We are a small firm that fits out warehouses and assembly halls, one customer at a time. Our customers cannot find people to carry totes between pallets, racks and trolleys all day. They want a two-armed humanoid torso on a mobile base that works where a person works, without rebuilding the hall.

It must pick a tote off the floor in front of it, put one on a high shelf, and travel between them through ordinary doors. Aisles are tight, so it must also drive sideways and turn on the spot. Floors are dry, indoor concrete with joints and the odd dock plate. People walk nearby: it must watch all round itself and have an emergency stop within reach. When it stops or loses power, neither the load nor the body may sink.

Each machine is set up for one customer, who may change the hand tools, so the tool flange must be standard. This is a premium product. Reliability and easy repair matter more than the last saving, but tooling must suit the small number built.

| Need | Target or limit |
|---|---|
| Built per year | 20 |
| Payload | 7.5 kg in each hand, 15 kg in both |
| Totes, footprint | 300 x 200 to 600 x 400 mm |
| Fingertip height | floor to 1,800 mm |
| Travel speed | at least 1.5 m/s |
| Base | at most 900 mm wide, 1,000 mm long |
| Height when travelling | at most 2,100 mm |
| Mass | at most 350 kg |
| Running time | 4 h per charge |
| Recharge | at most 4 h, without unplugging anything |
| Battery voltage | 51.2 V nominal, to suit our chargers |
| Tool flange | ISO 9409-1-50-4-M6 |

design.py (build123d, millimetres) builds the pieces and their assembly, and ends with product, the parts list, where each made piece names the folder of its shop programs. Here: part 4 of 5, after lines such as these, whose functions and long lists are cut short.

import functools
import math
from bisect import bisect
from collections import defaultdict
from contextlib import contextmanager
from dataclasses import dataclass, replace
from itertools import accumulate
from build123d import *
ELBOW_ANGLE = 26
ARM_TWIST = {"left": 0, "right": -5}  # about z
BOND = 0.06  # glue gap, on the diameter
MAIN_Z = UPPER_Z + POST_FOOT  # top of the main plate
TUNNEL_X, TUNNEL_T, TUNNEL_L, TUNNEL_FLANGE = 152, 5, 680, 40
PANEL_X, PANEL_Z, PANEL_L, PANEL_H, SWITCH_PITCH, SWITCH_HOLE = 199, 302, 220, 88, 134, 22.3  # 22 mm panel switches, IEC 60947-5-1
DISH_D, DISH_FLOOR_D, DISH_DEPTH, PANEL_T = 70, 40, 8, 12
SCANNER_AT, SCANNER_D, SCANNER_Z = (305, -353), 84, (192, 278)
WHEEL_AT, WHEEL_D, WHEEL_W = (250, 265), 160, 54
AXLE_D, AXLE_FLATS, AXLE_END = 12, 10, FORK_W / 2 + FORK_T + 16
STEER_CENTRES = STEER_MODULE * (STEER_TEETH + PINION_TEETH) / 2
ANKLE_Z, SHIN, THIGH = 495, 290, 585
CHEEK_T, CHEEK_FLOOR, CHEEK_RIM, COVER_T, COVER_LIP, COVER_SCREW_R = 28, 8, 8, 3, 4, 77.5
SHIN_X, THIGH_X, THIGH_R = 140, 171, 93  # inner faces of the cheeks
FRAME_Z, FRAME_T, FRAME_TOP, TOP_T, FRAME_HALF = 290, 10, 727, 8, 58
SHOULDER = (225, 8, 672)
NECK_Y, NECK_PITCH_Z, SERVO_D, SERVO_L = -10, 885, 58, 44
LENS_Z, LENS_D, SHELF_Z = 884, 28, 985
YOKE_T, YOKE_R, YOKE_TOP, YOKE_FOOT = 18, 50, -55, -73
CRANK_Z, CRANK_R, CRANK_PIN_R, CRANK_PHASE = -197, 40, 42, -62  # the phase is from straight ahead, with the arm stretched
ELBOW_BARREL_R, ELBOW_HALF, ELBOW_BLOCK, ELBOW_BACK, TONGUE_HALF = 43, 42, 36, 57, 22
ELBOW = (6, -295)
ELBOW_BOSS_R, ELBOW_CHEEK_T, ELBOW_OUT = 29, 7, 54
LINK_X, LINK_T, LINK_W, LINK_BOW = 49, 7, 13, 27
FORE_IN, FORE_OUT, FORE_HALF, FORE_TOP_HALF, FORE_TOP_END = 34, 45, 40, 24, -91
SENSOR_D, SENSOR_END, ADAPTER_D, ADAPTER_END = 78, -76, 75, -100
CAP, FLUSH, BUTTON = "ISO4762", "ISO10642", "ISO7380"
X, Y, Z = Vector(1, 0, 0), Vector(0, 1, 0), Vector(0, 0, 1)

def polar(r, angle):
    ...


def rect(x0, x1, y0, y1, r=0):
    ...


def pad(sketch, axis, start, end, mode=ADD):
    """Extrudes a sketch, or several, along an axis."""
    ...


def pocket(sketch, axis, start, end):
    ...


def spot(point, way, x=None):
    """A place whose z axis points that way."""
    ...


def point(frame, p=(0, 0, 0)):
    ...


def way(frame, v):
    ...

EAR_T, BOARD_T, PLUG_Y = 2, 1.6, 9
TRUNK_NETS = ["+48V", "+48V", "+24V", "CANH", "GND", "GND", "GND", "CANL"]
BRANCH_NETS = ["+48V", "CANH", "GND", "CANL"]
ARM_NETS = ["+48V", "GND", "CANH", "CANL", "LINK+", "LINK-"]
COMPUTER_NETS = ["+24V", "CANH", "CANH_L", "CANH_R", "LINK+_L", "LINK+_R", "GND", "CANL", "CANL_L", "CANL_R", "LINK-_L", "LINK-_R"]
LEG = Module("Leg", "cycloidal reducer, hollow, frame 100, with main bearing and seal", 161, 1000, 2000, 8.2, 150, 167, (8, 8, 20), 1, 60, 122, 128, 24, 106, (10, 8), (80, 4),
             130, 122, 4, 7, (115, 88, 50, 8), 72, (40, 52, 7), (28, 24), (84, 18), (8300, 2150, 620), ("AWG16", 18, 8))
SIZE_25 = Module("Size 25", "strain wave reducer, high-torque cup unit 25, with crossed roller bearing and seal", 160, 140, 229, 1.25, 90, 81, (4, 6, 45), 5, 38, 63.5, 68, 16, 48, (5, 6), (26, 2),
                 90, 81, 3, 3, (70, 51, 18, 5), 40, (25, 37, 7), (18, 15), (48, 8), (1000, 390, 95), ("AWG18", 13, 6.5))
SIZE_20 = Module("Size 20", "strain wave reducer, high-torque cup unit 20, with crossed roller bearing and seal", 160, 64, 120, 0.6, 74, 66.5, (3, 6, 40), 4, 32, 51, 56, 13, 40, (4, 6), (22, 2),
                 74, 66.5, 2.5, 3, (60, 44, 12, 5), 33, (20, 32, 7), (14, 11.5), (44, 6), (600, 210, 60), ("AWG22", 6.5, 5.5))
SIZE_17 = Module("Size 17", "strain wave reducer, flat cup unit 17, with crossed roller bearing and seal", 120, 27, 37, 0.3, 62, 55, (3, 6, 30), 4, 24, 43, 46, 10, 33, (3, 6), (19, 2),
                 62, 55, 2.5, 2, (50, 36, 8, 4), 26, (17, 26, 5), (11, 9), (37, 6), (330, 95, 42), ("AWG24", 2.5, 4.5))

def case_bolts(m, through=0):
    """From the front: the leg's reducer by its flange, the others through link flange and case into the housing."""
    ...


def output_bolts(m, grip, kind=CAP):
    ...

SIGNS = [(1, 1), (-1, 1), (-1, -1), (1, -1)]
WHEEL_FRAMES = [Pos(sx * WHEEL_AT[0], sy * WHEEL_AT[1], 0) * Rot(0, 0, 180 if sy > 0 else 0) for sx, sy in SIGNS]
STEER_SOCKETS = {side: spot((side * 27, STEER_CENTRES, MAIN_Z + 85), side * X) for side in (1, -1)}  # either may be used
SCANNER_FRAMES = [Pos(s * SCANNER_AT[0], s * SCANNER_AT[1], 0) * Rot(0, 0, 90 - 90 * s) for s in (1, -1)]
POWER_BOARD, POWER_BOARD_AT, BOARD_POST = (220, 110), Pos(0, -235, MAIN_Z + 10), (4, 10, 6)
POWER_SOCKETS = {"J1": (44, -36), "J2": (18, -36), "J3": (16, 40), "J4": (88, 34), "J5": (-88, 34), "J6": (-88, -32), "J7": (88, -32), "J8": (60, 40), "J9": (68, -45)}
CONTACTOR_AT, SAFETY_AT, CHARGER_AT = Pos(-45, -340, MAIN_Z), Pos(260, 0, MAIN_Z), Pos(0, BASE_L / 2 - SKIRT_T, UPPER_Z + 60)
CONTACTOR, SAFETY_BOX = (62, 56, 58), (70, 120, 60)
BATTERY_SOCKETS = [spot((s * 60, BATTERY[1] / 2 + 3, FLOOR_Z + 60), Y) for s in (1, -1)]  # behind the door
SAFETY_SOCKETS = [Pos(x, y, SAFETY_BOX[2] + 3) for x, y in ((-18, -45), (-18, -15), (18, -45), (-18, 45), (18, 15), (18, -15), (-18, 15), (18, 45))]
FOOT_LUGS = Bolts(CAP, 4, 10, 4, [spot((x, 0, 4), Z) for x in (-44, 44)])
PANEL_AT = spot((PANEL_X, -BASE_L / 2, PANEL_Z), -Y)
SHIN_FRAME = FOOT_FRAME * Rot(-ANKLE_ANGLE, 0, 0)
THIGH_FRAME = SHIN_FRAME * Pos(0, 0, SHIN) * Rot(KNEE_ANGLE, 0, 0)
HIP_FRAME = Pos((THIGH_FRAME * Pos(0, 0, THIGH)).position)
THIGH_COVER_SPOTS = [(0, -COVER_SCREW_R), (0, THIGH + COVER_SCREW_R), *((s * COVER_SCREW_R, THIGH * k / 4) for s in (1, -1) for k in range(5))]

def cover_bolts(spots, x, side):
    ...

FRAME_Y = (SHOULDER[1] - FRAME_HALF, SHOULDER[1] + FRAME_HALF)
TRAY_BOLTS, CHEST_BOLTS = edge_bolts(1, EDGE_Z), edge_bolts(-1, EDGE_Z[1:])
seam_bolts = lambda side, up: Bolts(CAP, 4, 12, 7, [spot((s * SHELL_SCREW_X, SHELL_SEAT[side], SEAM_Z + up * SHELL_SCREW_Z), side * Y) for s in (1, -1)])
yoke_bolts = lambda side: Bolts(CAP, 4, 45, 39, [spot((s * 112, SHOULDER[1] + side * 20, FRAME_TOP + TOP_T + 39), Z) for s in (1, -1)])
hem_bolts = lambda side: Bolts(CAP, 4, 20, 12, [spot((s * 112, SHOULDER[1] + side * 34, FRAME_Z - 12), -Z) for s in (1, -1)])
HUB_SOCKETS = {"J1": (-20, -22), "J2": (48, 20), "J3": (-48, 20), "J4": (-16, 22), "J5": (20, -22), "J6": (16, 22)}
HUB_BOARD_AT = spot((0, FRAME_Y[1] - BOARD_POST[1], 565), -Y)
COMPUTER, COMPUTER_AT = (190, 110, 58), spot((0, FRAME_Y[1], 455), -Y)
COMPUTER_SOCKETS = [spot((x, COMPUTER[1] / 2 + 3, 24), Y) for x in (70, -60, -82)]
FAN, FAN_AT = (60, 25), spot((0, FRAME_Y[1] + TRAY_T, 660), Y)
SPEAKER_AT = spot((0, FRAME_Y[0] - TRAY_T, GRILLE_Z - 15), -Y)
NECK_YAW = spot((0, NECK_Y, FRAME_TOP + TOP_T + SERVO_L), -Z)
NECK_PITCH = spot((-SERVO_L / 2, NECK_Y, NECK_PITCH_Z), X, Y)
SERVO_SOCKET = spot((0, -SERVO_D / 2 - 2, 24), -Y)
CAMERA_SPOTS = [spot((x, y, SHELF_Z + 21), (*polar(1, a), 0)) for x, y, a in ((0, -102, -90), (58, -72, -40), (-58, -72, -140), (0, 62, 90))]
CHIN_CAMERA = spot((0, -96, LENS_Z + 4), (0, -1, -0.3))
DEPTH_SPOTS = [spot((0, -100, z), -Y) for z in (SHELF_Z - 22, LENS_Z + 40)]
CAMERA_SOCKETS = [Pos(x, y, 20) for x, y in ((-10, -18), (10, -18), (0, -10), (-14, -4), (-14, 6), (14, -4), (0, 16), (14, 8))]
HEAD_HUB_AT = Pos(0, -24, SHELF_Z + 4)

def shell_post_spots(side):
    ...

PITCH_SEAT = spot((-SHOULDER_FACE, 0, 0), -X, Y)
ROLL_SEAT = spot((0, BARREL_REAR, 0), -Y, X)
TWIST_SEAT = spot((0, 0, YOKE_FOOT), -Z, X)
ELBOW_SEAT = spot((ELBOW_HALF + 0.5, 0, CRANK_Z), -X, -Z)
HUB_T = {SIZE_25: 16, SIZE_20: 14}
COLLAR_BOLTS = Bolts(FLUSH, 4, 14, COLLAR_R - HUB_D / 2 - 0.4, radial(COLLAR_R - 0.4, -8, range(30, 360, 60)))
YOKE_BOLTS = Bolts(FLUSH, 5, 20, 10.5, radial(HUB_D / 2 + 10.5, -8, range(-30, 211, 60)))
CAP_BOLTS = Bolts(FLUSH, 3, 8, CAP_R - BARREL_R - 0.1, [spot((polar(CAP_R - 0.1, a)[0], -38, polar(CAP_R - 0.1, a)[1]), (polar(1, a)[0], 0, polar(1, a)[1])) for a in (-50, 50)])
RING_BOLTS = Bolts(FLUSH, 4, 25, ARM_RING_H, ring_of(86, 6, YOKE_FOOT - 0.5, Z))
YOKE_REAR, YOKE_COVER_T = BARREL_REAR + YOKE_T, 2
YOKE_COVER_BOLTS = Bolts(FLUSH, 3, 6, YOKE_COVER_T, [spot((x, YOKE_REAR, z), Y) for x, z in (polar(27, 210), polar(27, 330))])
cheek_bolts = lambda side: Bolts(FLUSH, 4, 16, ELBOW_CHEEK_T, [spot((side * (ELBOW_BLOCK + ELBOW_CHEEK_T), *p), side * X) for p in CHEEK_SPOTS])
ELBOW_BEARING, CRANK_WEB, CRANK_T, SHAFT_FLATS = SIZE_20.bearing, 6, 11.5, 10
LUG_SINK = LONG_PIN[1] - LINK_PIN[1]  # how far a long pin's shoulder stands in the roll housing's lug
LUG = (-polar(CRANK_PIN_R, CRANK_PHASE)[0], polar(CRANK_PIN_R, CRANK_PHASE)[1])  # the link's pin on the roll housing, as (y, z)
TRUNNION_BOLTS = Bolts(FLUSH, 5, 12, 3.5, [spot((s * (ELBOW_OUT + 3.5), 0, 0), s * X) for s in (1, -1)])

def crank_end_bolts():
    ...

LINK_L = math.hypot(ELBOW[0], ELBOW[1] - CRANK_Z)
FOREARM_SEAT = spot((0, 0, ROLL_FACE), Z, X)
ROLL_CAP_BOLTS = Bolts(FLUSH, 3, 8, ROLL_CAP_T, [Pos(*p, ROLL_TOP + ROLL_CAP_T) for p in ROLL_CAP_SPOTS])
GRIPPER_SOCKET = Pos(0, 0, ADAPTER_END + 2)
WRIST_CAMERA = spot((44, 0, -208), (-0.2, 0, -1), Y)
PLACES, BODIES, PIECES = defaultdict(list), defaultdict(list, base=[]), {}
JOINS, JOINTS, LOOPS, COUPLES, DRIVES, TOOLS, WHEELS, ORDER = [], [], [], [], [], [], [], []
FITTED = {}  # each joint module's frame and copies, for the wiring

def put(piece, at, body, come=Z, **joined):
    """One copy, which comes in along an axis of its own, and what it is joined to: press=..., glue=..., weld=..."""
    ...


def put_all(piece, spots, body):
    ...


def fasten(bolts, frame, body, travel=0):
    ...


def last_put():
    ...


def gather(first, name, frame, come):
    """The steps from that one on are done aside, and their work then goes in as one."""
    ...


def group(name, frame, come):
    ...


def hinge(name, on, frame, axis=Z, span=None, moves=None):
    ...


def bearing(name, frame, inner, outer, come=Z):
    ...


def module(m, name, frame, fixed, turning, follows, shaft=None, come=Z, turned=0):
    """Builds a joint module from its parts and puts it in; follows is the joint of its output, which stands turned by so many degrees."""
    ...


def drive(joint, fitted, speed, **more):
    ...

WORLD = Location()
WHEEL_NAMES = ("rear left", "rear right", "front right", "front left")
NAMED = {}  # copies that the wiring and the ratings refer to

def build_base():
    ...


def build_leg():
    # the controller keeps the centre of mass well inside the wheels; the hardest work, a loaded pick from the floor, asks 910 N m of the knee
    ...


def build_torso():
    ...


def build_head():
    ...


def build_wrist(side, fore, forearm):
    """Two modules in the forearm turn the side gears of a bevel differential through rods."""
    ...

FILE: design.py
def build_arm(side):
    s, bend, twist = (1 if side == "left" else -1), ELBOW_ANGLE, ARM_TWIST[side]
    centre = HIP_FRAME * Pos(s * SHOULDER[0], *SHOULDER[1:])
    barrel, arm = centre * Rot(0, 90 - 90 * s, 0), centre * Rot(0, 0, twist)
    elbow = arm * Pos(0, *ELBOW) * Rot(-bend, 0, 0)
    fore = elbow * Rot(0, 0, 90 - 90 * s)
    shoulder = hinge(f"{side} shoulder pitch", "torso", centre, -X, (-173, 173), f"{side} shoulder")
    yoke = hinge(f"{side} shoulder roll", shoulder, centre, -s * Y, (-10, 120), f"{side} yoke")
    upper = hinge(f"{side} upper arm twist", yoke, arm, s * Z, (-90 - s * twist, 90 - s * twist), f"{side} upper arm")
    roll = hinge(f"{side} elbow", upper, elbow, -X, (-bend, 120 - bend), f"{side} roll housing")  # just past 120 the forearm meets the elbow's barrel
    forearm = hinge(f"{side} forearm roll", roll, elbow, s * Z, (-90, 90), f"{side} forearm")
    crank = hinge(f"{side} elbow crank", upper, arm * ELBOW_SEAT)

    seat = barrel * PITCH_SEAT
    drive(f"{side} shoulder pitch", module(SIZE_25, f"{side} shoulder pitch", seat, "torso", shoulder, f"{side} shoulder pitch"), 180)
    fasten(case_bolts(SIZE_25), seat, "torso")
    put("Shoulder hub", seat, shoulder, -Z)
    fasten(output_bolts(SIZE_25, HUB_T[SIZE_25] - 5), seat, shoulder)
    first = len(ORDER)
    put("Shoulder housing", barrel, shoulder, X)
    seat = barrel * ROLL_SEAT
    drive(f"{side} shoulder roll", module(SIZE_25, f"{side} shoulder roll", seat, shoulder, yoke, f"{side} shoulder roll"), 180)
    fasten(case_bolts(SIZE_25), seat, shoulder)
    put("Shoulder yoke", centre, yoke, Y)
    fasten(output_bolts(SIZE_25, 9), seat, yoke)

    seat = arm * TWIST_SEAT
    with group(f"{side} upper arm", arm, -Z):
        put("Upper arm ring", arm, upper)
        drive(f"{side} upper arm twist", module(SIZE_20, f"{side} upper arm twist", seat, upper, yoke, f"{side} upper arm twist", turned=twist), 180)
        fasten(case_bolts(SIZE_20), seat, upper)
        open_housing = last_put()
        body = put("Upper arm housing", arm, upper, -Z)
        fasten(RING_BOLTS, arm, upper)
        seat = centre * TWIST_SEAT
        put("Upper arm hub", seat, yoke, -Z)
        fasten(output_bolts(SIZE_20, HUB_T[SIZE_20] - 5), seat, yoke)
    fasten(YOKE_BOLTS, seat, yoke)

    seat = arm * ELBOW_SEAT
    phase = 90 + CRANK_PHASE + bend  # the crank's pin, about the module's axis
    drive(f"{side} elbow", module(SIZE_20, f"{side} elbow", seat, upper, crank, crank, "Elbow shaft", turned=phase), 180, peak=80)  # the controller's limit, for the pivot bearings
    fasten(case_bolts(SIZE_20), seat, upper)
    for k, at in enumerate((seat * Rot(0, 0, phase), seat * Rot(0, 0, phase) * Pos(0, 0, 2 * ELBOW_HALF + 1) * Rot(180, 0, 0))):
        put("Elbow crank", at, crank, -Z)
        if k == 0:
            fasten(output_bolts(SIZE_20, CRANK_WEB, FLUSH), at, crank)
        put("End washer", at * spot((0, 0, 2.3 - CRANK_T), -Z), crank)
    fasten(crank_end_bolts(), seat, crank)

    with group(f"{side} roll housing", elbow, -Z):
        put("Roll housing", elbow, roll)
        drive(f"{side} forearm roll", module(SIZE_17, f"{side} forearm roll", elbow * FOREARM_SEAT, roll, forearm, f"{side} forearm roll"), 180)
        fasten(case_bolts(SIZE_17), elbow * FOREARM_SEAT, roll)
        put("Roll cap", elbow, roll)
        fasten(ROLL_CAP_BOLTS, elbow, roll)
    for t, name in ((1, "Left"), (-1, "Right")):
        cheek = put(f"{name} elbow cheek", arm, upper, t * X)
        fasten(cheek_bolts(t), arm, upper)
        JOINS.append([bearing("Bearing 6804", elbow * spot((t * (ELBOW_OUT - ELBOW_BEARING[2]), 0, 0), t * X), roll, upper)[1], cheek, "press"])
        put("End washer", elbow * spot((t * ELBOW_OUT, 0, 0), t * X), roll)
        _, y, z = point(Pos(0, *ELBOW) * Rot(-bend, 0, 0), (0, *LUG))
        low, high = (arm * spot((t * (LINK_X - 0.5), y + dy, z + dz), t * X) for dy, dz in ((0, 0), (-ELBOW[0], CRANK_Z - ELBOW[1])))
        link = hinge(f"{side} elbow link {1 + (t < 0)}", roll, low)
        at = arm * Pos(t * (LINK_X + LINK_T / 2) - LINK_T / 2, y, z) * Rot(math.degrees(math.asin(ELBOW[0] / LINK_L)), 0, 0) * spot((0, 0, 0), X, Y)
        with group(f"{link} bushed", at, t * Z):
            bar = put("Elbow link", at, link)
            for eye in (0, LINK_L):
                put("Link bush", at * Pos(0, eye, 0), link, press=bar)
        put("Long pin", low * Pos(0, 0, -LUG_SINK), roll)
        put("Link pin", high, crank)
        LOOPS.append({"between": [link, crank], "at": point(high), "axis": way(high, Z)})
    fasten(TRUNNION_BOLTS, elbow, roll)
    build_wrist(side, fore, forearm)
    NAMED[side]["upper"] = body
    wire_upper_arm(side, centre, arm, elbow, open_housing)
    wire_forearm(side)
    put("Yoke cover", centre, yoke, Y)
    fasten(YOKE_COVER_BOLTS, centre, yoke)
    put("Arm panel", arm, upper, -Y, glue=body)
    gather(first, f"{side} arm", barrel, X)
    fasten(COLLAR_BOLTS, barrel * PITCH_SEAT, shoulder)
    wire_shoulder(side, barrel)
    put("Shoulder cap", barrel, shoulder, -Y)
    fasten(CAP_BOLTS, barrel, shoulder)


def close_covers():
    f = HIP_FRAME
    for side in (1, -1):
        put("Thigh cover", THIGH_FRAME * spot((side * (THIGH_X + CHEEK_T), 0, 0), side * X, side * Y), "thigh")
        fasten(cover_bolts(THIGH_COVER_SPOTS, THIGH_X, side), THIGH_FRAME, "thigh")
    with group("chest plate", f, -Y):
        put("Chest plate", f, "torso")
        put("Speaker", f * SPEAKER_AT, "torso")
        fasten(FOOT_LUGS, f * SPEAKER_AT, "torso")
    fasten(CHEST_BOLTS, f, "torso")
    wire_speaker()
    shells = []
    for side, names in ((1, ("Lower back shell", "Upper back shell")), (-1, ("Belly shell", "Chest shell"))):
        put_all("Back standoff" if side > 0 else "Chest standoff", [f * s for s in shell_post_spots(side)], "torso")
        for up, name, more in zip((-1, 1), names, (hem_bolts(side), yoke_bolts(side))):
            shells.append(put(name, f, "torso", side * Y))
            fasten(seam_bolts(side, up), f, "torso")
            fasten(more, f, "torso", travel=120)
    for name in ("Left", "Right"):
        put(f"{name} shoulder plug", f, "torso", glue=shells[1])


def lay_out():
    build_base()
    build_leg()
    build_torso()
    for side in ARM_TWIST:
        build_arm(side)
    build_head()
    close_covers()


# ================================================================ wiring
# Rails
#   BAT     51.2 V, 30 A fuse in the pack: battery -> power board -> contactor. The contacts at the back charge the pack through its own protection.
#   DRIVE   51.2 V, 25 A, behind the contactor: four hub motors with brakes (10 A each), four steering motors (5 A each) and the trunk (15 A).
#           The controller shares these 1.3 kW out: about 0.9 kW to speed up at 1 m/s2, or 0.6 kW to rise with the load.
#   +48V    the trunk: turntable, ankle, knee and hip drivers, the waist's branch (5 A), then the hub board: each arm (5 A) and the neck (2 A).
#   +24V    5 A from the power board's first converter: computer, fan, head cameras.
#   SAFE    24 V, 3 A, from its second: safety controller, scanners, contactor coils. The selector switches both converters on and off.
# Every joint module's own board drives its motor and its brake and reads its two encoder rings; CAN FD runs from board to board.
# Each force sensor feeds its gripper from its tool port; the wrist cameras take power and data over the LINK pair.
# Stop buttons and scanners go to the safety controller, which drops the contactor: the drives lose torque and the brakes close.
HARNESSES = []
TIE_MOUNT, TUNNEL_TIE_Z = (12.5, 4.5), 190
THREADED = {"fitted_in_place": True}  # the crimped contacts go through a cable tube or an axle nut, and then into their housing
WIRE = {"+48V": "red", "+24V": "orange", "GND": "black", "CANH": "yellow", "CANL": "green", "LINK+": "blue", "LINK-": "white"}


def make_tie_mount():
    side, high = TIE_MOUNT
    with BuildPart() as mount:
        pad(rect(-side / 2, side / 2, -side / 2, side / 2, 2), "z", 0, 1.2)
        pad(rect(-5, 5, -2.5, 2.5), "z", 0, high)
        pocket(rect(-2.2, 2.2, 1.2, high - 1.2), "y", -3, 3)
    return mount.part


def tie(host, frame, at, normal, along, body, bundle=4):
    """Sticks a mount on a face, and gives the hold of the tie that goes through it."""
    place = frame * spot(at, normal, Vector(along).normalized())
    return {"tie": put("Tie mount", place, body, glue=host), "at": point(place, (0, 0, TIE_MOUNT[1] + bundle / 2 + 0.3)), "along": way(place, X)}


def on_board(board, ref, **more):
    return {"board": board, "ref": ref, **more}


def on_unit(copy, frame, by, **more):
    """A socket or the leads of a bought unit, which come out along the frame's z."""
    return {"on": copy, "by": by, "at": point(frame), "out": way(frame, Z), "row": way(frame, X), **more}


def along(frame, *points):
    return [point(frame, p) for p in points]


def cores(a, b, nets, power, amps, pins=None, signal="AWG26 PTFE", names=None):
    """One wire for each net, from pin to pin in order; pins: the pins at a, if they differ."""
    return [[f"{names[k]}>{net}" if names and names[k] != net else net, f"{a}.{pins[k] if pins else k + 1}", f"{b}.{k + 1}",
             *([f"{power} silicone {WIRE[net]}", amps] if net in ("+48V", "+24V", "GND") else [f"{signal} {WIRE.get(net, 'grey')}", 0.1])] for k, net in enumerate(nets)]


def harness(name, ends, runs, wires, holds=None, tied=False):
    """Laid after the last step so far. LENGTHS gives the free length up to each hold and end; a tied harness has a cable tie every few inches."""
    lengths, laid = LENGTHS.get(name) or LENGTHS.get(name.split(" ", 1)[1], {}), []
    for run in runs:
        via, cover = (run["via"], run["cover"]) if isinstance(run, dict) else (run, tied and "ties")
        onward = iter([p for p in via if isinstance(p, str)][1:])
        via = [stop for p in via[:-1] for stop in ([p, lengths.get(next(onward), 0)] if isinstance(p, str) else [p])] + via[-1:]
        laid.append({"via": via, "cover": cover} if cover else via)
    HARNESSES.append({"name": name, "after": last_put(), "ends": ends, "holds": holds or {}, "runs": laid, "wires": wires})


def wire_module(name, m, frame, stator, brake, board):
    size, amps, _ = m.leads
    pads = lambda ref: on_board(board, ref, out=way(frame, -Z))
    coil = on_unit(stator, frame * Pos(0, -m.lead_r, m.stack_end + m.stator[3]) * Rot(0, 0, 180), "lead", pitch=5 if m is LEG else 3 if m is SIZE_25 else 2.4)
    magnet = on_unit(brake, frame * Pos(0, m.brake_lead_r, m.brake_end) * Rot(0, 0, 180), "lead", pitch=3.6)
    LENGTHS.update({f"{name} motor leads": {"pads": m.board_z - m.stack_end - m.stator[3] - 0.5}, f"{name} brake leads": {"pads": m.board_z - m.brake_end - 0.8}})
    harness(f"{name} motor leads", {"coil": coil, "pads": pads("J3")}, [{"via": ["coil", "pads"], "cover": "sleeve"}],
            [[phase, f"coil.{k}", f"pads.{k}", f"{size} silicone {colour}", amps] for k, (phase, colour) in enumerate(zip("UVW", ("red", "yellow", "blue")), 1)])
    harness(f"{name} brake leads", {"coil": magnet, "pads": pads("J4")}, [["coil", "pads"]],
            [[net, f"coil.{k}", f"pads.{k}", f"AWG28 PTFE {colour}", 0.3] for k, (net, colour) in enumerate((("+48V", "red"), ("BRAKE", "black")), 1)])


def behind(fitted, *points):
    """Points over a module's board, with z from its face."""
    return along(fitted["frame"] * Pos(0, 0, fitted["module"].board_z + BOARD_T), *points)


def through_bore(fitted, side):
    """From the plug on that side of an arm module's board into its cable tube, and out at the output."""
    m = fitted["module"]
    return behind(fitted, (side * (m.plug_x - 2), -17, 3.5), (side * 6, -18, 4), (0, -9, 5), (0, -1, 0), (0, 0, -12), (0, 0, -m.board_z))


def link(name, a, b, via, nets=ARM_NETS, power="AWG22", amps=4, holds=None, tied=False, **more):
    """One bus cable from plug to plug."""
    harness(name, {"a": a, "b": b}, [["a", *via, "b"]], cores("a", "b", nets, power, amps, **more), holds, tied)


def trunk(name, a, b, via, holds=None, cover=None):
    harness(name, {"a": a, "b": b}, [{"via": ["a", *via, "b"], "cover": cover}], cores("a", "b", TRUNK_NETS, "AWG18", 6, signal="AWG24 PTFE"), holds)


def plug(name, ref, **more):
    """The smallest boards take their plugs before their screws."""
    fitted = FITTED[name]
    return on_board(fitted["board"], ref, **more, **({"after": fitted["board"]} if fitted["module"] is SIZE_17 else {}))


def on_plate(x, y, direction, bundle=4):
    return tie("Main plate-1", WORLD, (x, y, MAIN_Z), Z, direction, "base", bundle)

def wire_base():
    top, label = MAIN_Z + 45, {"keyed": "numbered label"}
    socket = lambda ref: on_board("Power board-1", ref, **label)
    socket_at = lambda ref, up=45: point(POWER_BOARD_AT, (*POWER_SOCKETS[ref], up))
    heavy = lambda *nets: [[net, f"a.{k}", f"b.{k}", f"AWG12 silicone {'black' if net == 'GND' else 'red'}", 20] for k, net in enumerate(nets, 1)]
    holds = {name: {"tie": mount, "at": [TUNNEL_X - TIE_MOUNT[1] - 4.5, y, TUNNEL_TIE_Z], "along": [0, 1, 0]} for name, (mount, y) in NAMED["tunnel ties"].items()}
    lead = ["a", (62, 385, 106), (72, 380, 140), (95, 335, 160), (130, 290, 182), *holds, (120, -290, 195), (70, -322, 208), (60, -325, top), (56, -305, top + 28), socket_at("J1", 52), "b"]
    harness("battery cable", {"a": on_unit("Battery-1", BATTERY_SOCKETS[0], "XT90", **label), "b": socket("J1")}, [{"via": lead, "cover": "braid"}], heavy("GND", "BAT"), holds)
    harness("contactor cable", {"a": on_unit("Contactor-1", CONTACTOR_AT * Pos(0, 10, CONTACTOR[2]), "ferrule", pitch=12), "b": socket("J2")},
            [["a", (-40, -326, top + 50), (-10, -298, top + 58), socket_at("J2", 60), "b"]], heavy("BAT", "DRIVE"))
    trunk("turntable trunk", socket("J3"), plug("turntable", "J1"), [socket_at("J3"), (6, -160, top + 12), (0, -140, MAIN_Z), (0, -135, 185), (-15, -95, 156), (-38, -25, 152), (-40, -2, 164)], cover="braid")
    for k, name in enumerate(WHEEL_NAMES):
        unit, f, (sx, sy) = NAMED[name], WHEEL_FRAMES[k], SIGNS[k]
        side = -sx * (1 if sy < 0 else -1)  # toward the middle of the base, in the wheel's frame
        holds = {"y": {"at": point(f, (side * 48, 45, top + 10)), "along": way(f, (-side, -0.6, 0))}, "tie": on_plate(sx * 158, sy * 178, (0, sy, 0) if sy > 0 else (sx, -0.5, 0), 5),
                 "fork": unit["fork tie"]}
        lead = [socket_at(f"J{4 + k}", 42), *([(sx * 128, -165, top), (sx * 152, -100, MAIN_Z + 10), (sx * 158, 60, MAIN_Z + 8)] if sy > 0 else [(sx * 116, -215, top + 5), (sx * 126, -170, MAIN_Z + 20)])]
        ends = {"a": {**socket(f"J{4 + k}"), **THREADED}, "steer": on_unit(unit["motor"], f * STEER_SOCKETS[side], "Micro-Fit 2x2"),
                "wheel": on_unit(unit["axle"], f * spot((AXLE_END, 0, WHEEL_D / 2), X), "lead", pitch=2.5)}
        runs = [{"via": ["a", *lead, "tie", "y"], "cover": "ties"}, ["y", *along(f, (side * 44, 44, top + 24), (side * 56, 60, top + 38)), "steer"],
                {"via": ["y", *along(f, (side * 18, 16, top + 36), (0, 0, top + 15), (0, 0, 200), (8, 0, 174), (30, 0, 168), (48, 0, 156)), "fork", *along(f, (58, 0, 108), (74, 0, 96), (70, 0, 82)), "wheel"], "cover": "braid"}]
        wires = [w for end, size, amps, pins in (("wheel", "AWG18", 8.5, [1, 3, 4, 6]), ("steer", "AWG22", 3.5, [2, 3, 5, 6]))
                 for w in cores("a", end, BRANCH_NETS, size, amps, pins, names=[f"{end.upper()}{k + 1}", *BRANCH_NETS[1:]])]
        harness(f"{name} wheel cable", ends, runs, wires, holds)
    controller = lambda k, pins: on_unit("Safety controller-1", SAFETY_AT * SAFETY_SOCKETS[k], f"pluggable 3.81 {pins}", **label)
    above = lambda k: point(SAFETY_AT * SAFETY_SOCKETS[k], (0, 0, 28))
    link("safety supply", socket("J8"), controller(0, 4), [socket_at("J8", 38), (88, -160, top), "tie", (150, -85, top), (200, -62, top + 52), above(0)],
         ["+24V", *BRANCH_NETS[1:]], amps=1.7, names=["SAFE", *BRANCH_NETS[1:]], holds={"tie": on_plate(120, -118, (1, 1, 0))}, tied=True)
    link("contactor coils", on_unit("Contactor-1", CONTACTOR_AT * Pos(0, -16, CONTACTOR[2]), "ferrule", pitch=5), controller(1, 3),
         [(-35, -356, top + 36), (60, -362, top + 10), "tie", (170, -290, top), (172, -150, top + 20), (215, -50, top + 60), above(1)], ["COIL1", "COIL2", "GND"], amps=0.4, signal="AWG22 silicone", holds={"tie": on_plate(130, -345, (1, 0.5, 0))})
    for k, (frame, lead) in enumerate(zip(SCANNER_FRAMES, ([(312, -330, top + 22), (322, -270, top), "tie", (320, -110, top + 10), (292, -50, top + 52)],
                                                           [(-290, 348, top + 22), (-190, 335, top), "tie", (0, 170, MAIN_Z + 8), (170, 100, top), (225, 55, top + 55)]))):
        hold = on_plate(320, -185, Y) if k == 0 else on_plate(-110, 270, (1, -1, 0))
        link(f"scanner {k + 1} cable", on_unit(f"Safety scanner-{k + 1}", frame * Pos(0, 0, SCANNER_Z[1]), "lead", pitch=1.8), controller(2 + k, 4), [*lead, above(2 + k)],
             ["+24V", "GND", "OSSD1", "OSSD2"], "AWG24", 0.3, {"tie": hold}, True, signal="AWG24 PTFE")


def wire_panels():
    top = MAIN_Z + 45
    block = lambda k, s: on_unit(f"Switch block-{k}", PANEL_AT * Pos(s * SWITCH_PITCH / 2, 0, 1.5 - DISH_DEPTH) * spot((-15, 0, -18), -X, Y), "ferrule", pitch=5)
    link("selector cable", block(1, -1), on_board("Power board-1", "J9"), [(92, -400, PANEL_Z), (84, -372, top), "tie", (98, -300, top), point(POWER_BOARD_AT, (*POWER_SOCKETS["J9"], 32))],
         ["KEY", "EN"], holds={"tie": on_plate(100, -338, Y)}, tied=True, signal="AWG22 silicone")
    socket, holds = SAFETY_AT * SAFETY_SOCKETS[4], {"front": on_plate(194, -305, Y), "rear": on_plate(194, -140, Y)}
    link("stop button cable", block(2, 1), on_unit("Safety controller-1", socket, "pluggable 3.81 4", keyed="numbered label"),
         [(224, -400, PANEL_Z), (218, -372, top), "front", "rear", (198, -70, top), (215, -18, top + 55), (260, 4, top + 68), point(socket, (0, 0, 30))],
         ["TEST1", "STOP1", "TEST2", "STOP2"], holds=holds, tied=True, signal="AWG22 silicone")
    harness("charging cable", {"a": on_unit("Battery-1", BATTERY_SOCKETS[1], "XT90", keyed="numbered label"), "b": on_unit("Charging contacts-1", CHARGER_AT * spot((0, -26, 0), -Y), "ferrule", pitch=16)},
            [{"via": ["a", (-60, 388, 108), (-60, 380, 142), (-60, 335, 172), (-60, 325, MAIN_Z), (-35, 335, top), (-3, 365, top + 7), "b"], "cover": "braid"}],
            [[net, f"a.{k}", f"b.{k}", f"AWG10 silicone {colour}", 27] for k, (net, colour) in enumerate((("GND", "black"), ("CHARGE", "red")), 1)])


def wire_stops():
    """Each skirt's stop button has a socket of its own; the door's lead hangs in a loop, so that the door can come off."""
    motor_face = (-WHEEL_AT[0], WHEEL_AT[1] - STEER_CENTRES - 24, 320)
    routes = {"left": (5, 1, [(369, 40, 292), (350, 46, 260), (326, 22, 252), (312, 0, 296), (300, -12, 336)], {}),
              "rear": (7, -1, [(222, 407, 302), (255, 365, 288), (318, 280, 268), "tie", (320, 110, 291), (292, 50, 333)], {"tie": on_plate(320, 185, -Y)}),
              "right": (6, -1, [(-367, 44, 303), (-325, 90, 312), (-290, 145, 320), "motor", (-190, 166, 316), (-110, 158, 294), (-20, 142, 258), "tie", (110, 98, 262), (158, 72, 290), (212, 32, 334)],
                        {"motor": tie(NAMED["rear right"]["motor"], WORLD, motor_face, -Y, X, "base"), "tie": on_plate(55, 122, (2, -1, 0))})}
    for name, (k, s, via, holds) in routes.items():
        (block, at), socket = NAMED[f"{name} stop"], SAFETY_AT * SAFETY_SOCKETS[k]
        link(f"{name} stop cable", on_unit(block, at * spot((s * 15, 0, -18), s * X, Y), "ferrule", pitch=5), on_unit("Safety controller-1", socket, "pluggable 3.81 4", keyed="numbered label"),
             [*via, point(socket, (0, 0, 28))], ["TEST1", "STOP1", "TEST2", "STOP2"], holds=holds, tied=True, signal="AWG22 silicone")


def from_idler(frame, x, z, onward):
    """Along a drum's axis, out through the idler hub and round into the right cheek's pocket."""
    return along(frame, (-x + 50, 0, z), (-x + 10, 0, z + 4 * onward), (-x - 14, 0, z + 24 * onward), (-x - 19, 0, z + 56 * onward))


def wire_shin():
    foot = [*behind(FITTED["turntable"], (38, 0, 40), (18, 0, 48), (1, 0, 32), (0, 0, 0)), (0, 0, 385), (-25, 0, 412), (-70, 0, 428), (-92, -20, 462), (-72, -39, 492)]
    trunk("ankle trunk", plug("turntable", "J2"), plug("ankle", "J1"), foot)
    hold = tie("Right shin cheek-1", SHIN_FRAME, (-SHIN_X - CHEEK_FLOOR, 30, 108), -X, Z, "shin", 7)
    trunk("knee trunk", plug("ankle", "J2"), plug("knee", "J1"),
          [*from_idler(SHIN_FRAME, SHIN_X, 0, 1)[1:], "tie", *along(SHIN_FRAME, (-SHIN_X - 12, 22, 160), (-SHIN_X - 9, 4, 195), (-SHIN_X - 6, 0, 222), (-SHIN_X + 20, -5, 245), (-70, -35, 280))], {"tie": hold}, "ties")


def wire_thigh():
    holds = {name: tie("Right thigh cheek-1", THIGH_FRAME, (-THIGH_X - 4, 0, z), -X, Z, "thigh", 7) for name, z in ((f"tie {k + 1}", 135 + 105 * k) for k in range(4))}
    trunk("hip trunk", plug("knee", "J2"), plug("hip", "J1"), [*from_idler(THIGH_FRAME, THIGH_X, 0, 1), *holds, *from_idler(THIGH_FRAME, THIGH_X, THIGH, -1)[::-1]], holds)
    link("waist branch", plug("hip", "J5"), plug("waist", "J1"), along(HIP_FRAME, (-45, 0, -32), (-62, -25, 10), (-48, -10, 80), (-28, 32, 118), (-20, 24, 132)), ARM_NETS[:4], amps=4, tied=True,
         pins=[1, 3, 2, 4], names=["BRANCH", *ARM_NETS[1:4]])


def wire_torso():
    f, hub = HIP_FRAME, "Hub board-1"
    socket_at = lambda ref, up: point(f * HUB_BOARD_AT, (*HUB_SOCKETS[ref], up))
    holds = {"tie": tie("Computer-1", f, (-COMPUTER[0] / 2, FRAME_Y[1] - 20, 440), -X, Z, "torso", 7)}
    trunk("torso trunk", plug("hip", "J2"), on_board(hub, "J1", **THREADED),
          [*along(f, (-42, 40, 8), (-50, 30, 55), (-15, 5, 95), (0, 0, 125), (0, 0, 300), (-25, 12, 345), (-95, 42, 385)), "tie", *along(f, (-100, 36, 505), (-70, 8, 538), (-32, 2, 543)), socket_at("J1", 36)], holds, "ties")
    computer = lambda k, by: on_unit("Computer-1", f * COMPUTER_AT * COMPUTER_SOCKETS[k], by)
    harness("computer cable", {"a": on_board(hub, "J5"), "b": computer(0, "Micro-Fit 2x6")}, [["a", socket_at("J5", 30), *along(f, (48, 16, 550), (70, 38, 546)), "b"]],
            [[net, f"a.{k}", f"b.{k}", *([f"AWG20 silicone {WIRE[net]}", 4] if net in ("+24V", "GND") else [f"AWG28 PTFE {WIRE[net.split('_')[0]]}", 0.1])] for k, net in enumerate(COMPUTER_NETS, 1)])
    link("fan lead", on_board(hub, "J6"), on_unit("Fan-1", f * FAN_AT * spot((0, -8, 0), -Z), "lead", pitch=1.5), [socket_at("J6", 24), *along(f, (12, 32, 625), (2, 52, 660))], ["+24V", "GND"], "AWG26", 0.1, names=["FAN", "GND"])


def wire_neck():
    f, hub = HIP_FRAME, "Hub board-1"
    holds = {"y": tie("Frame top-1", f, (-28, 20, FRAME_TOP), -Z, X, "torso")}
    ends = {"a": on_board(hub, "J4"), "yaw": on_unit("Neck servo case-1", f * NECK_YAW * SERVO_SOCKET, "JST GH 4"),
            "pitch": on_unit("Neck servo case-2", f * NECK_PITCH * SERVO_SOCKET, "JST GH 4")}
    runs = [["a", *along(f, (-16, 22, 592), (-40, 20, 650), (-52, 20, 706)), "y"], ["y", *along(f, (-8, 32, 718), (0, 44, 726), (0, 45, 740), (0, 38, 753)), "yaw"],
            ["y", *along(f, (-8, 10, 716), (1, NECK_Y + 2, 724), (2, NECK_Y, 800)), "pitch"]]
    harness("neck cable", ends, runs, [w for end in ("yaw", "pitch") for w in cores("a", end, BRANCH_NETS, "AWG26", 0.7, names=["NECK", *BRANCH_NETS[1:]])], holds)
    video = ["+24V", "GND", "LINK+", "LINK-"]
    hold = tie("Neck bracket-1", f, (SERVO_L / 2, NECK_Y + 15, 830), -X, Z, "neck", 3)
    link("head cable", on_unit("Computer-1", f * COMPUTER_AT * COMPUTER_SOCKETS[1], "JST GH 4"), on_unit("Camera hub-1", f * HEAD_HUB_AT * CAMERA_SOCKETS[7], "JST GH 4"),
         [*along(f, (-62, 42, 535), (-70, 20, 560), (-36, -8, 615), (-10, -14, 700), (-3, NECK_Y - 2, 735), (-2, NECK_Y, 792), (10, 1, 810)), "tie",
          *along(f, (16, 26, 866), (22, 34, 915), (44, 30, 965), (46, 28, 1000), (30, 8, 1028))], video, "AWG26", 0.8, {"tie": hold})


def wire_cameras():
    f, top = HIP_FRAME, SHELF_Z + 48
    units = [(f"Camera-{len(PLACES['Camera']) - 4 + k}", spot(point(at, (0, 0, -12)), Z) * Pos(0, 0, 12.5), []) for k, at in enumerate(CAMERA_SPOTS)]
    units += [(f"Camera-{len(PLACES['Camera'])}", CHIN_CAMERA * spot((-12.5, 0, -12), -X), [(-36, -78, LENS_Z + 14), (-56, -26, SHELF_Z - 35), (-54, -14, SHELF_Z + 10)])]
    units += [(f"Depth sensor-{k + 1}", at * spot((s * 32, 0, -14), s * X), [(s * 46, -78, at.position.Z), (s * 48, -38, SHELF_Z - 20), (s * 48, -26, SHELF_Z + 10)]) for k, (at, s) in enumerate(zip(DEPTH_SPOTS, (-1, 1)))]
    for k, (copy, exit_, lead) in zip((2, 5, 4, 6, 3, 0, 1), units):
        end, start = (HEAD_HUB_AT * CAMERA_SOCKETS[k]).position, Vector(lead[-1]) if lead else exit_.position
        arch = [(start.X + t * (end.X - start.X), start.Y + t * (end.Y - start.Y), top - 8 * bool(lead)) for t in (0.25, 0.8)]
        link(f"{copy.lower()} lead", on_unit(copy, f * exit_, "lead", pitch=1.2), on_unit("Camera hub-1", f * HEAD_HUB_AT * CAMERA_SOCKETS[k], "JST GH 4"), along(f, *lead, *arch), ["+24V", "GND", "LINK+", "LINK-"], "AWG28", 0.1, tied=bool(lead))


def wire_speaker():
    f = HIP_FRAME
    link("speaker lead", on_unit("Computer-1", f * COMPUTER_AT * COMPUTER_SOCKETS[2], "JST GH 2"), on_unit("Speaker-1", f * SPEAKER_AT * spot((0, -35, 14), -Y), "lead", pitch=1.5),
         along(f, (-82, 40, 540), (-80, 0, 575), (-20, -40, 596), (0, -64, 610)), ["SPEAKER+", "SPEAKER-"], signal="AWG26 PTFE")


def wire_upper_arm(side, centre, arm, elbow, open_housing):
    """open_housing: the last step before the upper arm's housing covers the twist module's board."""
    roll, twist, bend = (FITTED[f"{side} {name}"] for name in ("shoulder roll", "upper arm twist", "elbow"))
    covered = lambda ref: on_board(twist["board"], ref, after=open_housing)
    groove = along(centre, (0, YOKE_REAR - 9, -14), (0, YOKE_REAR - 7, -48), (0, 48, YOKE_FOOT + 8.5), (0, 16, YOKE_FOOT + 8))
    link(f"{side} twist cable", on_board(roll["board"], "J2", **THREADED), covered("J2"), [*through_bore(roll, 1), *groove, *through_bore(twist, 1)[::-1]])
    link(f"{side} elbow cable", covered("J1"), on_board(bend["board"], "J1"), along(arm, (-21, 17, -153.5), (-30, 13, -154), (-36.5, 3, -158), (-38, 6, -167), (-38, 16, -173)), amps=3)
    hold = tie(NAMED[side]["upper"], arm, (-26, 28, CRANK_Z - 49), -Z, Y, f"{side} upper arm", 3)
    loop = [*along(arm, (-38, 16, -221), (-38, 6, -230), (-36, 0, -243), (-29, 8, -252)), "tie", *along(arm, (-22, 52, -256), (-8, 62, -274), (0, 38, -268)), *along(elbow, (0, 2, 24), (-1, -4, 8), (-8, -19, 0), (-16, -17, -6))]
    link(f"{side} forearm cable", on_board(bend["board"], "J2"), plug(f"{side} forearm roll", "J1"), loop, power="AWG24", amps=2.5, holds={"tie": hold})


def wire_forearm(side):
    unit, back = NAMED[side], 1 if side == "left" else -1
    names = [f"{side} {name}" for name in ("forearm roll", "inner wrist", "outer wrist")]
    fore, wrist, (roll, inner, outer) = unit["fore"], unit["wrist"], (FITTED[name] for name in names)
    link(f"{side} wrist cable", plug(names[0], "J2"), plug(names[1], "J1", **THREADED),
         [*through_bore(roll, 1), *along(fore, (8, 0, -85), (24, 0, -90), (28, 0, -104)), *behind(inner, (0, -6, 5), (-6, -19, 4.5), (-15, -18, 3.5))], power="AWG24", amps=2)
    link(f"{side} wrist link", plug(names[1], "J2"), plug(names[2], "J2"), along(fore, (25, 16, -148), (12, 16, -162), (-12, 16, -162), (-25, 16, -176)), power="AWG24", amps=1.5)
    at = lambda *points: along(fore, *((x, back * y, z) for x, y, z in points))
    on_edge = lambda which, x, rear, z: tie(unit["plates"][which], fore, (x, back * rear * FORE_HALF, z), back * rear * Y, Z, f"{side} forearm", 3.5)
    holds = {"y": on_edge("inner", -38, back, -208), "rear": on_edge("outer", 38, 1, -196)}
    if back > 0:
        loom, lead = at((-32, 48, -184), (-5, 46, -168), (28, 47, -170)), at((-28, 52, -186), (-6, 60, -196), (6, 66, -240), (55, 70, -310), (74, 30, -400), (70, 4, -455))
    else:
        holds["front"] = on_edge("inner", -38, -1, -150)
        loom = ["front", *at((-26, -50, -116), (14, -50, -100), (46, -30, -108), (52, 8, -136), (46, 44, -168))]
        lead = at((-28, -52, -186), (-4, -54, -194), (40, -52, -232), (66, -20, -280), (66, 6, -380), (70, 2, -455))
    ends = {"a": plug(names[2], "J1"), "sensor": on_unit(unit["sensor"], wrist * spot((*polar(SENSOR_D / 2, back * 60), -65), (*polar(1, back * 60), 0.35)), "lead", pitch=1.4),
            "camera": on_unit(unit["camera"], wrist * WRIST_CAMERA * spot((0, -12.5, -12), -Y), "lead", pitch=1.2)}
    way_out = [*behind(outer, (-15, -18, 3.5), (-6, -19, 4.5), (0, -6, 5), (0, 14, 5)), *at((-28, back * 18, -226), (-29, back * 36, -233), (-35, back * 46, -229))]
    runs = [["a", *way_out, "y"], {"via": ["y", *loom, "rear", *at((44, 56, -222), (58, 84, -250), (52, 92, -305), (34, 60, -340)), "sensor"], "cover": "braid"}, {"via": ["y", *lead, "camera"], "cover": "sleeve"}]
    harness(f"{side} hand loom", ends, runs, cores("a", "sensor", ARM_NETS[:4], "AWG24", 1) + cores("a", "camera", ARM_NETS[4:], "", 0, pins=[5, 6]), holds)


def wire_gripper(side, wrist, sensor):
    """The lead lies coiled in the adapter, so that the gripper can be plugged in before it is screwed on."""
    coil = along(wrist, *((*polar(8, 90 * k), SENSOR_END - 5.5 - 1.4 * k) for k in range(7)))
    link(f"{side} gripper lead", on_unit(sensor, wrist * spot((0, 0, SENSOR_END + 4), -Z), "JST GH 4"), on_unit(f"Gripper body-{len(PLACES['Gripper body']) + 1}", wrist * GRIPPER_SOCKET, "JST GH 4"),
         coil, ["+24V", "GND", "CANH", "CANL"], "AWG28", 1, signal="AWG28 PTFE")


def wire_shoulder(side, barrel):
    pitch, roll, s = FITTED[f"{side} shoulder pitch"], FITTED[f"{side} shoulder roll"], 1 if side == "left" else -1
    lead = behind(pitch, (-20, 26, 28), (-20, -6, 28), (-20, -24, 18), (-20, -21, 5)) if s > 0 else behind(pitch, (-20, -40, 12), (-20, -22, 4))
    link(f"{side} arm cable", on_board("Hub board-1", "J2" if s > 0 else "J3"), on_board(pitch["board"], "J1"), [point(HIP_FRAME, (s * 47, 20, 588)), *lead],
         names=[f"ARM_{side[0].upper()}", "GND", *(f"{net}_{side[0].upper()}" for net in ARM_NETS[2:])])
    link(f"{side} roll cable", on_board(pitch["board"], "J2"), on_board(roll["board"], "J1", **THREADED),
         [*through_bore(pitch, 1), *along(barrel, (-56, -3, 0), (-49, -16, 0), (-48, -32, 0), (-47.5, -44, -2), (-42, -50, -10), (-33, -49.5, -21), (-22, -47, -19))])


# Cut list: the free length, in mm, that leads up to each hold and end
LENGTHS = {
    "battery cable": {"tie 1": 250, "tie 2": 240, "tie 3": 240, "b": 320}, "contactor cable": {"b": 170}, "turntable trunk": {"b": 355},
    "rear left wheel cable": {"tie": 445, "y": 90, "steer": 70, "fork": 295, "wheel": 70},
    "rear right wheel cable": {"tie": 445, "y": 90, "steer": 70, "fork": 295, "wheel": 70},
    "front right wheel cable": {"tie": 180, "y": 85, "steer": 70, "fork": 295, "wheel": 70},
    "front left wheel cable": {"tie": 180, "y": 85, "steer": 70, "fork": 295, "wheel": 70}, "safety supply": {"tie": 140, "b": 215},
    "contactor coils": {"tie": 220, "b": 425}, "scanner 1 cable": {"tie": 200, "b": 220}, "scanner 2 cable": {"tie": 260, "b": 485}, "selector cable": {"tie": 130, "b": 125},
    "left stop cable": {"b": 255}, "rear stop cable": {"tie": 300, "b": 220}, "right stop cable": {"motor": 210, "tie": 330, "b": 275},
    "stop button cable": {"front": 150, "rear": 170, "b": 275}, "charging cable": {"b": 330}, "ankle trunk": {"b": 495}, "knee trunk": {"tie": 225, "b": 285},
    "hip trunk": {"tie 1": 305, "tie 2": 110, "tie 3": 110, "tie 4": 110, "b": 305}, "waist branch": {"b": 265}, "torso trunk": {"tie": 560, "b": 205},
    "computer cable": {"b": 110}, "fan lead": {"b": 120}, "twist cable": {"b": 390}, "elbow cable": {"b": 70}, "forearm cable": {"tie": 80, "b": 165},
    "wrist cable": {"b": 220}, "wrist link": {"b": 100}, "left hand loom": {"y": 140, "rear": 125, "camera": 445, "sensor": 220}, "gripper lead": {"b": 95},
    "left arm cable": {"b": 175}, "roll cable": {"b": 255}, "right hand loom": {"y": 140, "front": 60, "camera": 450, "rear": 260, "sensor": 220},
    "right arm cable": {"b": 115}, "camera-3 lead": {"b": 85}, "camera-4 lead": {"b": 80}, "camera-5 lead": {"b": 85}, "camera-6 lead": {"b": 85},
    "camera-7 lead": {"b": 235}, "depth sensor-1 lead": {"b": 170}, "depth sensor-2 lead": {"b": 190}, "neck cable": {"y": 180, "yaw": 87, "pitch": 179},
    "head cable": {"tie": 365, "b": 270}, "speaker lead": {"b": 220},
}

# ================================================================ materials and what is bought
STEEL, ALU, STRONG_ALU, SHEET, NYLON = "mild steel S235", "aluminium 6061-T6", "aluminium 7075-T6", "aluminium 5052-H32", "PA12"
BLASTED, ANODISED, BLACK_ANODISED, BLACK_POWDER, SKIRT_GREY = "#b4b6b8 aluminium", "#c6c8cb aluminium", "#1b1c1e aluminium", "#141517 paint", "#7f807e paint"
WHITE, BLACK_PLASTIC, SMOKED = "#e2e4e4 plastic", "#1b1c1e plastic", "#08090b glossy plastic"
SLEWING_RING = "four-point slewing ring 35 x 95 x 15, sealed"
WAIST_RING = "bolted crossed roller bearing 80 x 165 x 22, sealed"
STEERING_MOTOR = "servo gear motor 48 V 150 W, planetary 15 to 1, 6.5 N m, with absolute encoder and CAN driver"
WHEEL_DRIVE = "wheel hub motor 48 V 400 W, planetary 15 to 1, taper roller bearings, brake, CAN driver, tyre 160 x 54"
NECK_SERVO = "hollow geared servo 48 V 30 W, 50 to 1, 5 N m, with brake, encoders and CAN driver"
DIFFERENTIAL = "bevel differential gearbox set, module 2, 20 teeth, hardened"
GRIPPER = "two-finger linkage gripper, 90 mm stroke, 250 N, 24 V motor with self-locking worm gearbox"


def made(name, material, finish, **more):
    PIECES[name] = {"folder": name.lower().replace(" ", "_"), "material": material, "finish": finish, **more}


def bought(name, what, material, finish, grams, threads=()):
    PIECES[name] = {"bought": what, "material": material, "finish": finish, "grams": grams, **({"threads": list(threads)} if threads else {})}


def encoder_rings(m):
    """Bore, outside and width of the ring on the rotor shaft, and of the one on the cable tube."""
    return (m.nose_d, m.bearing[0] + 10, 2), (m.tube[0] + BOND, m.bearing[0] + 1, 1.5)
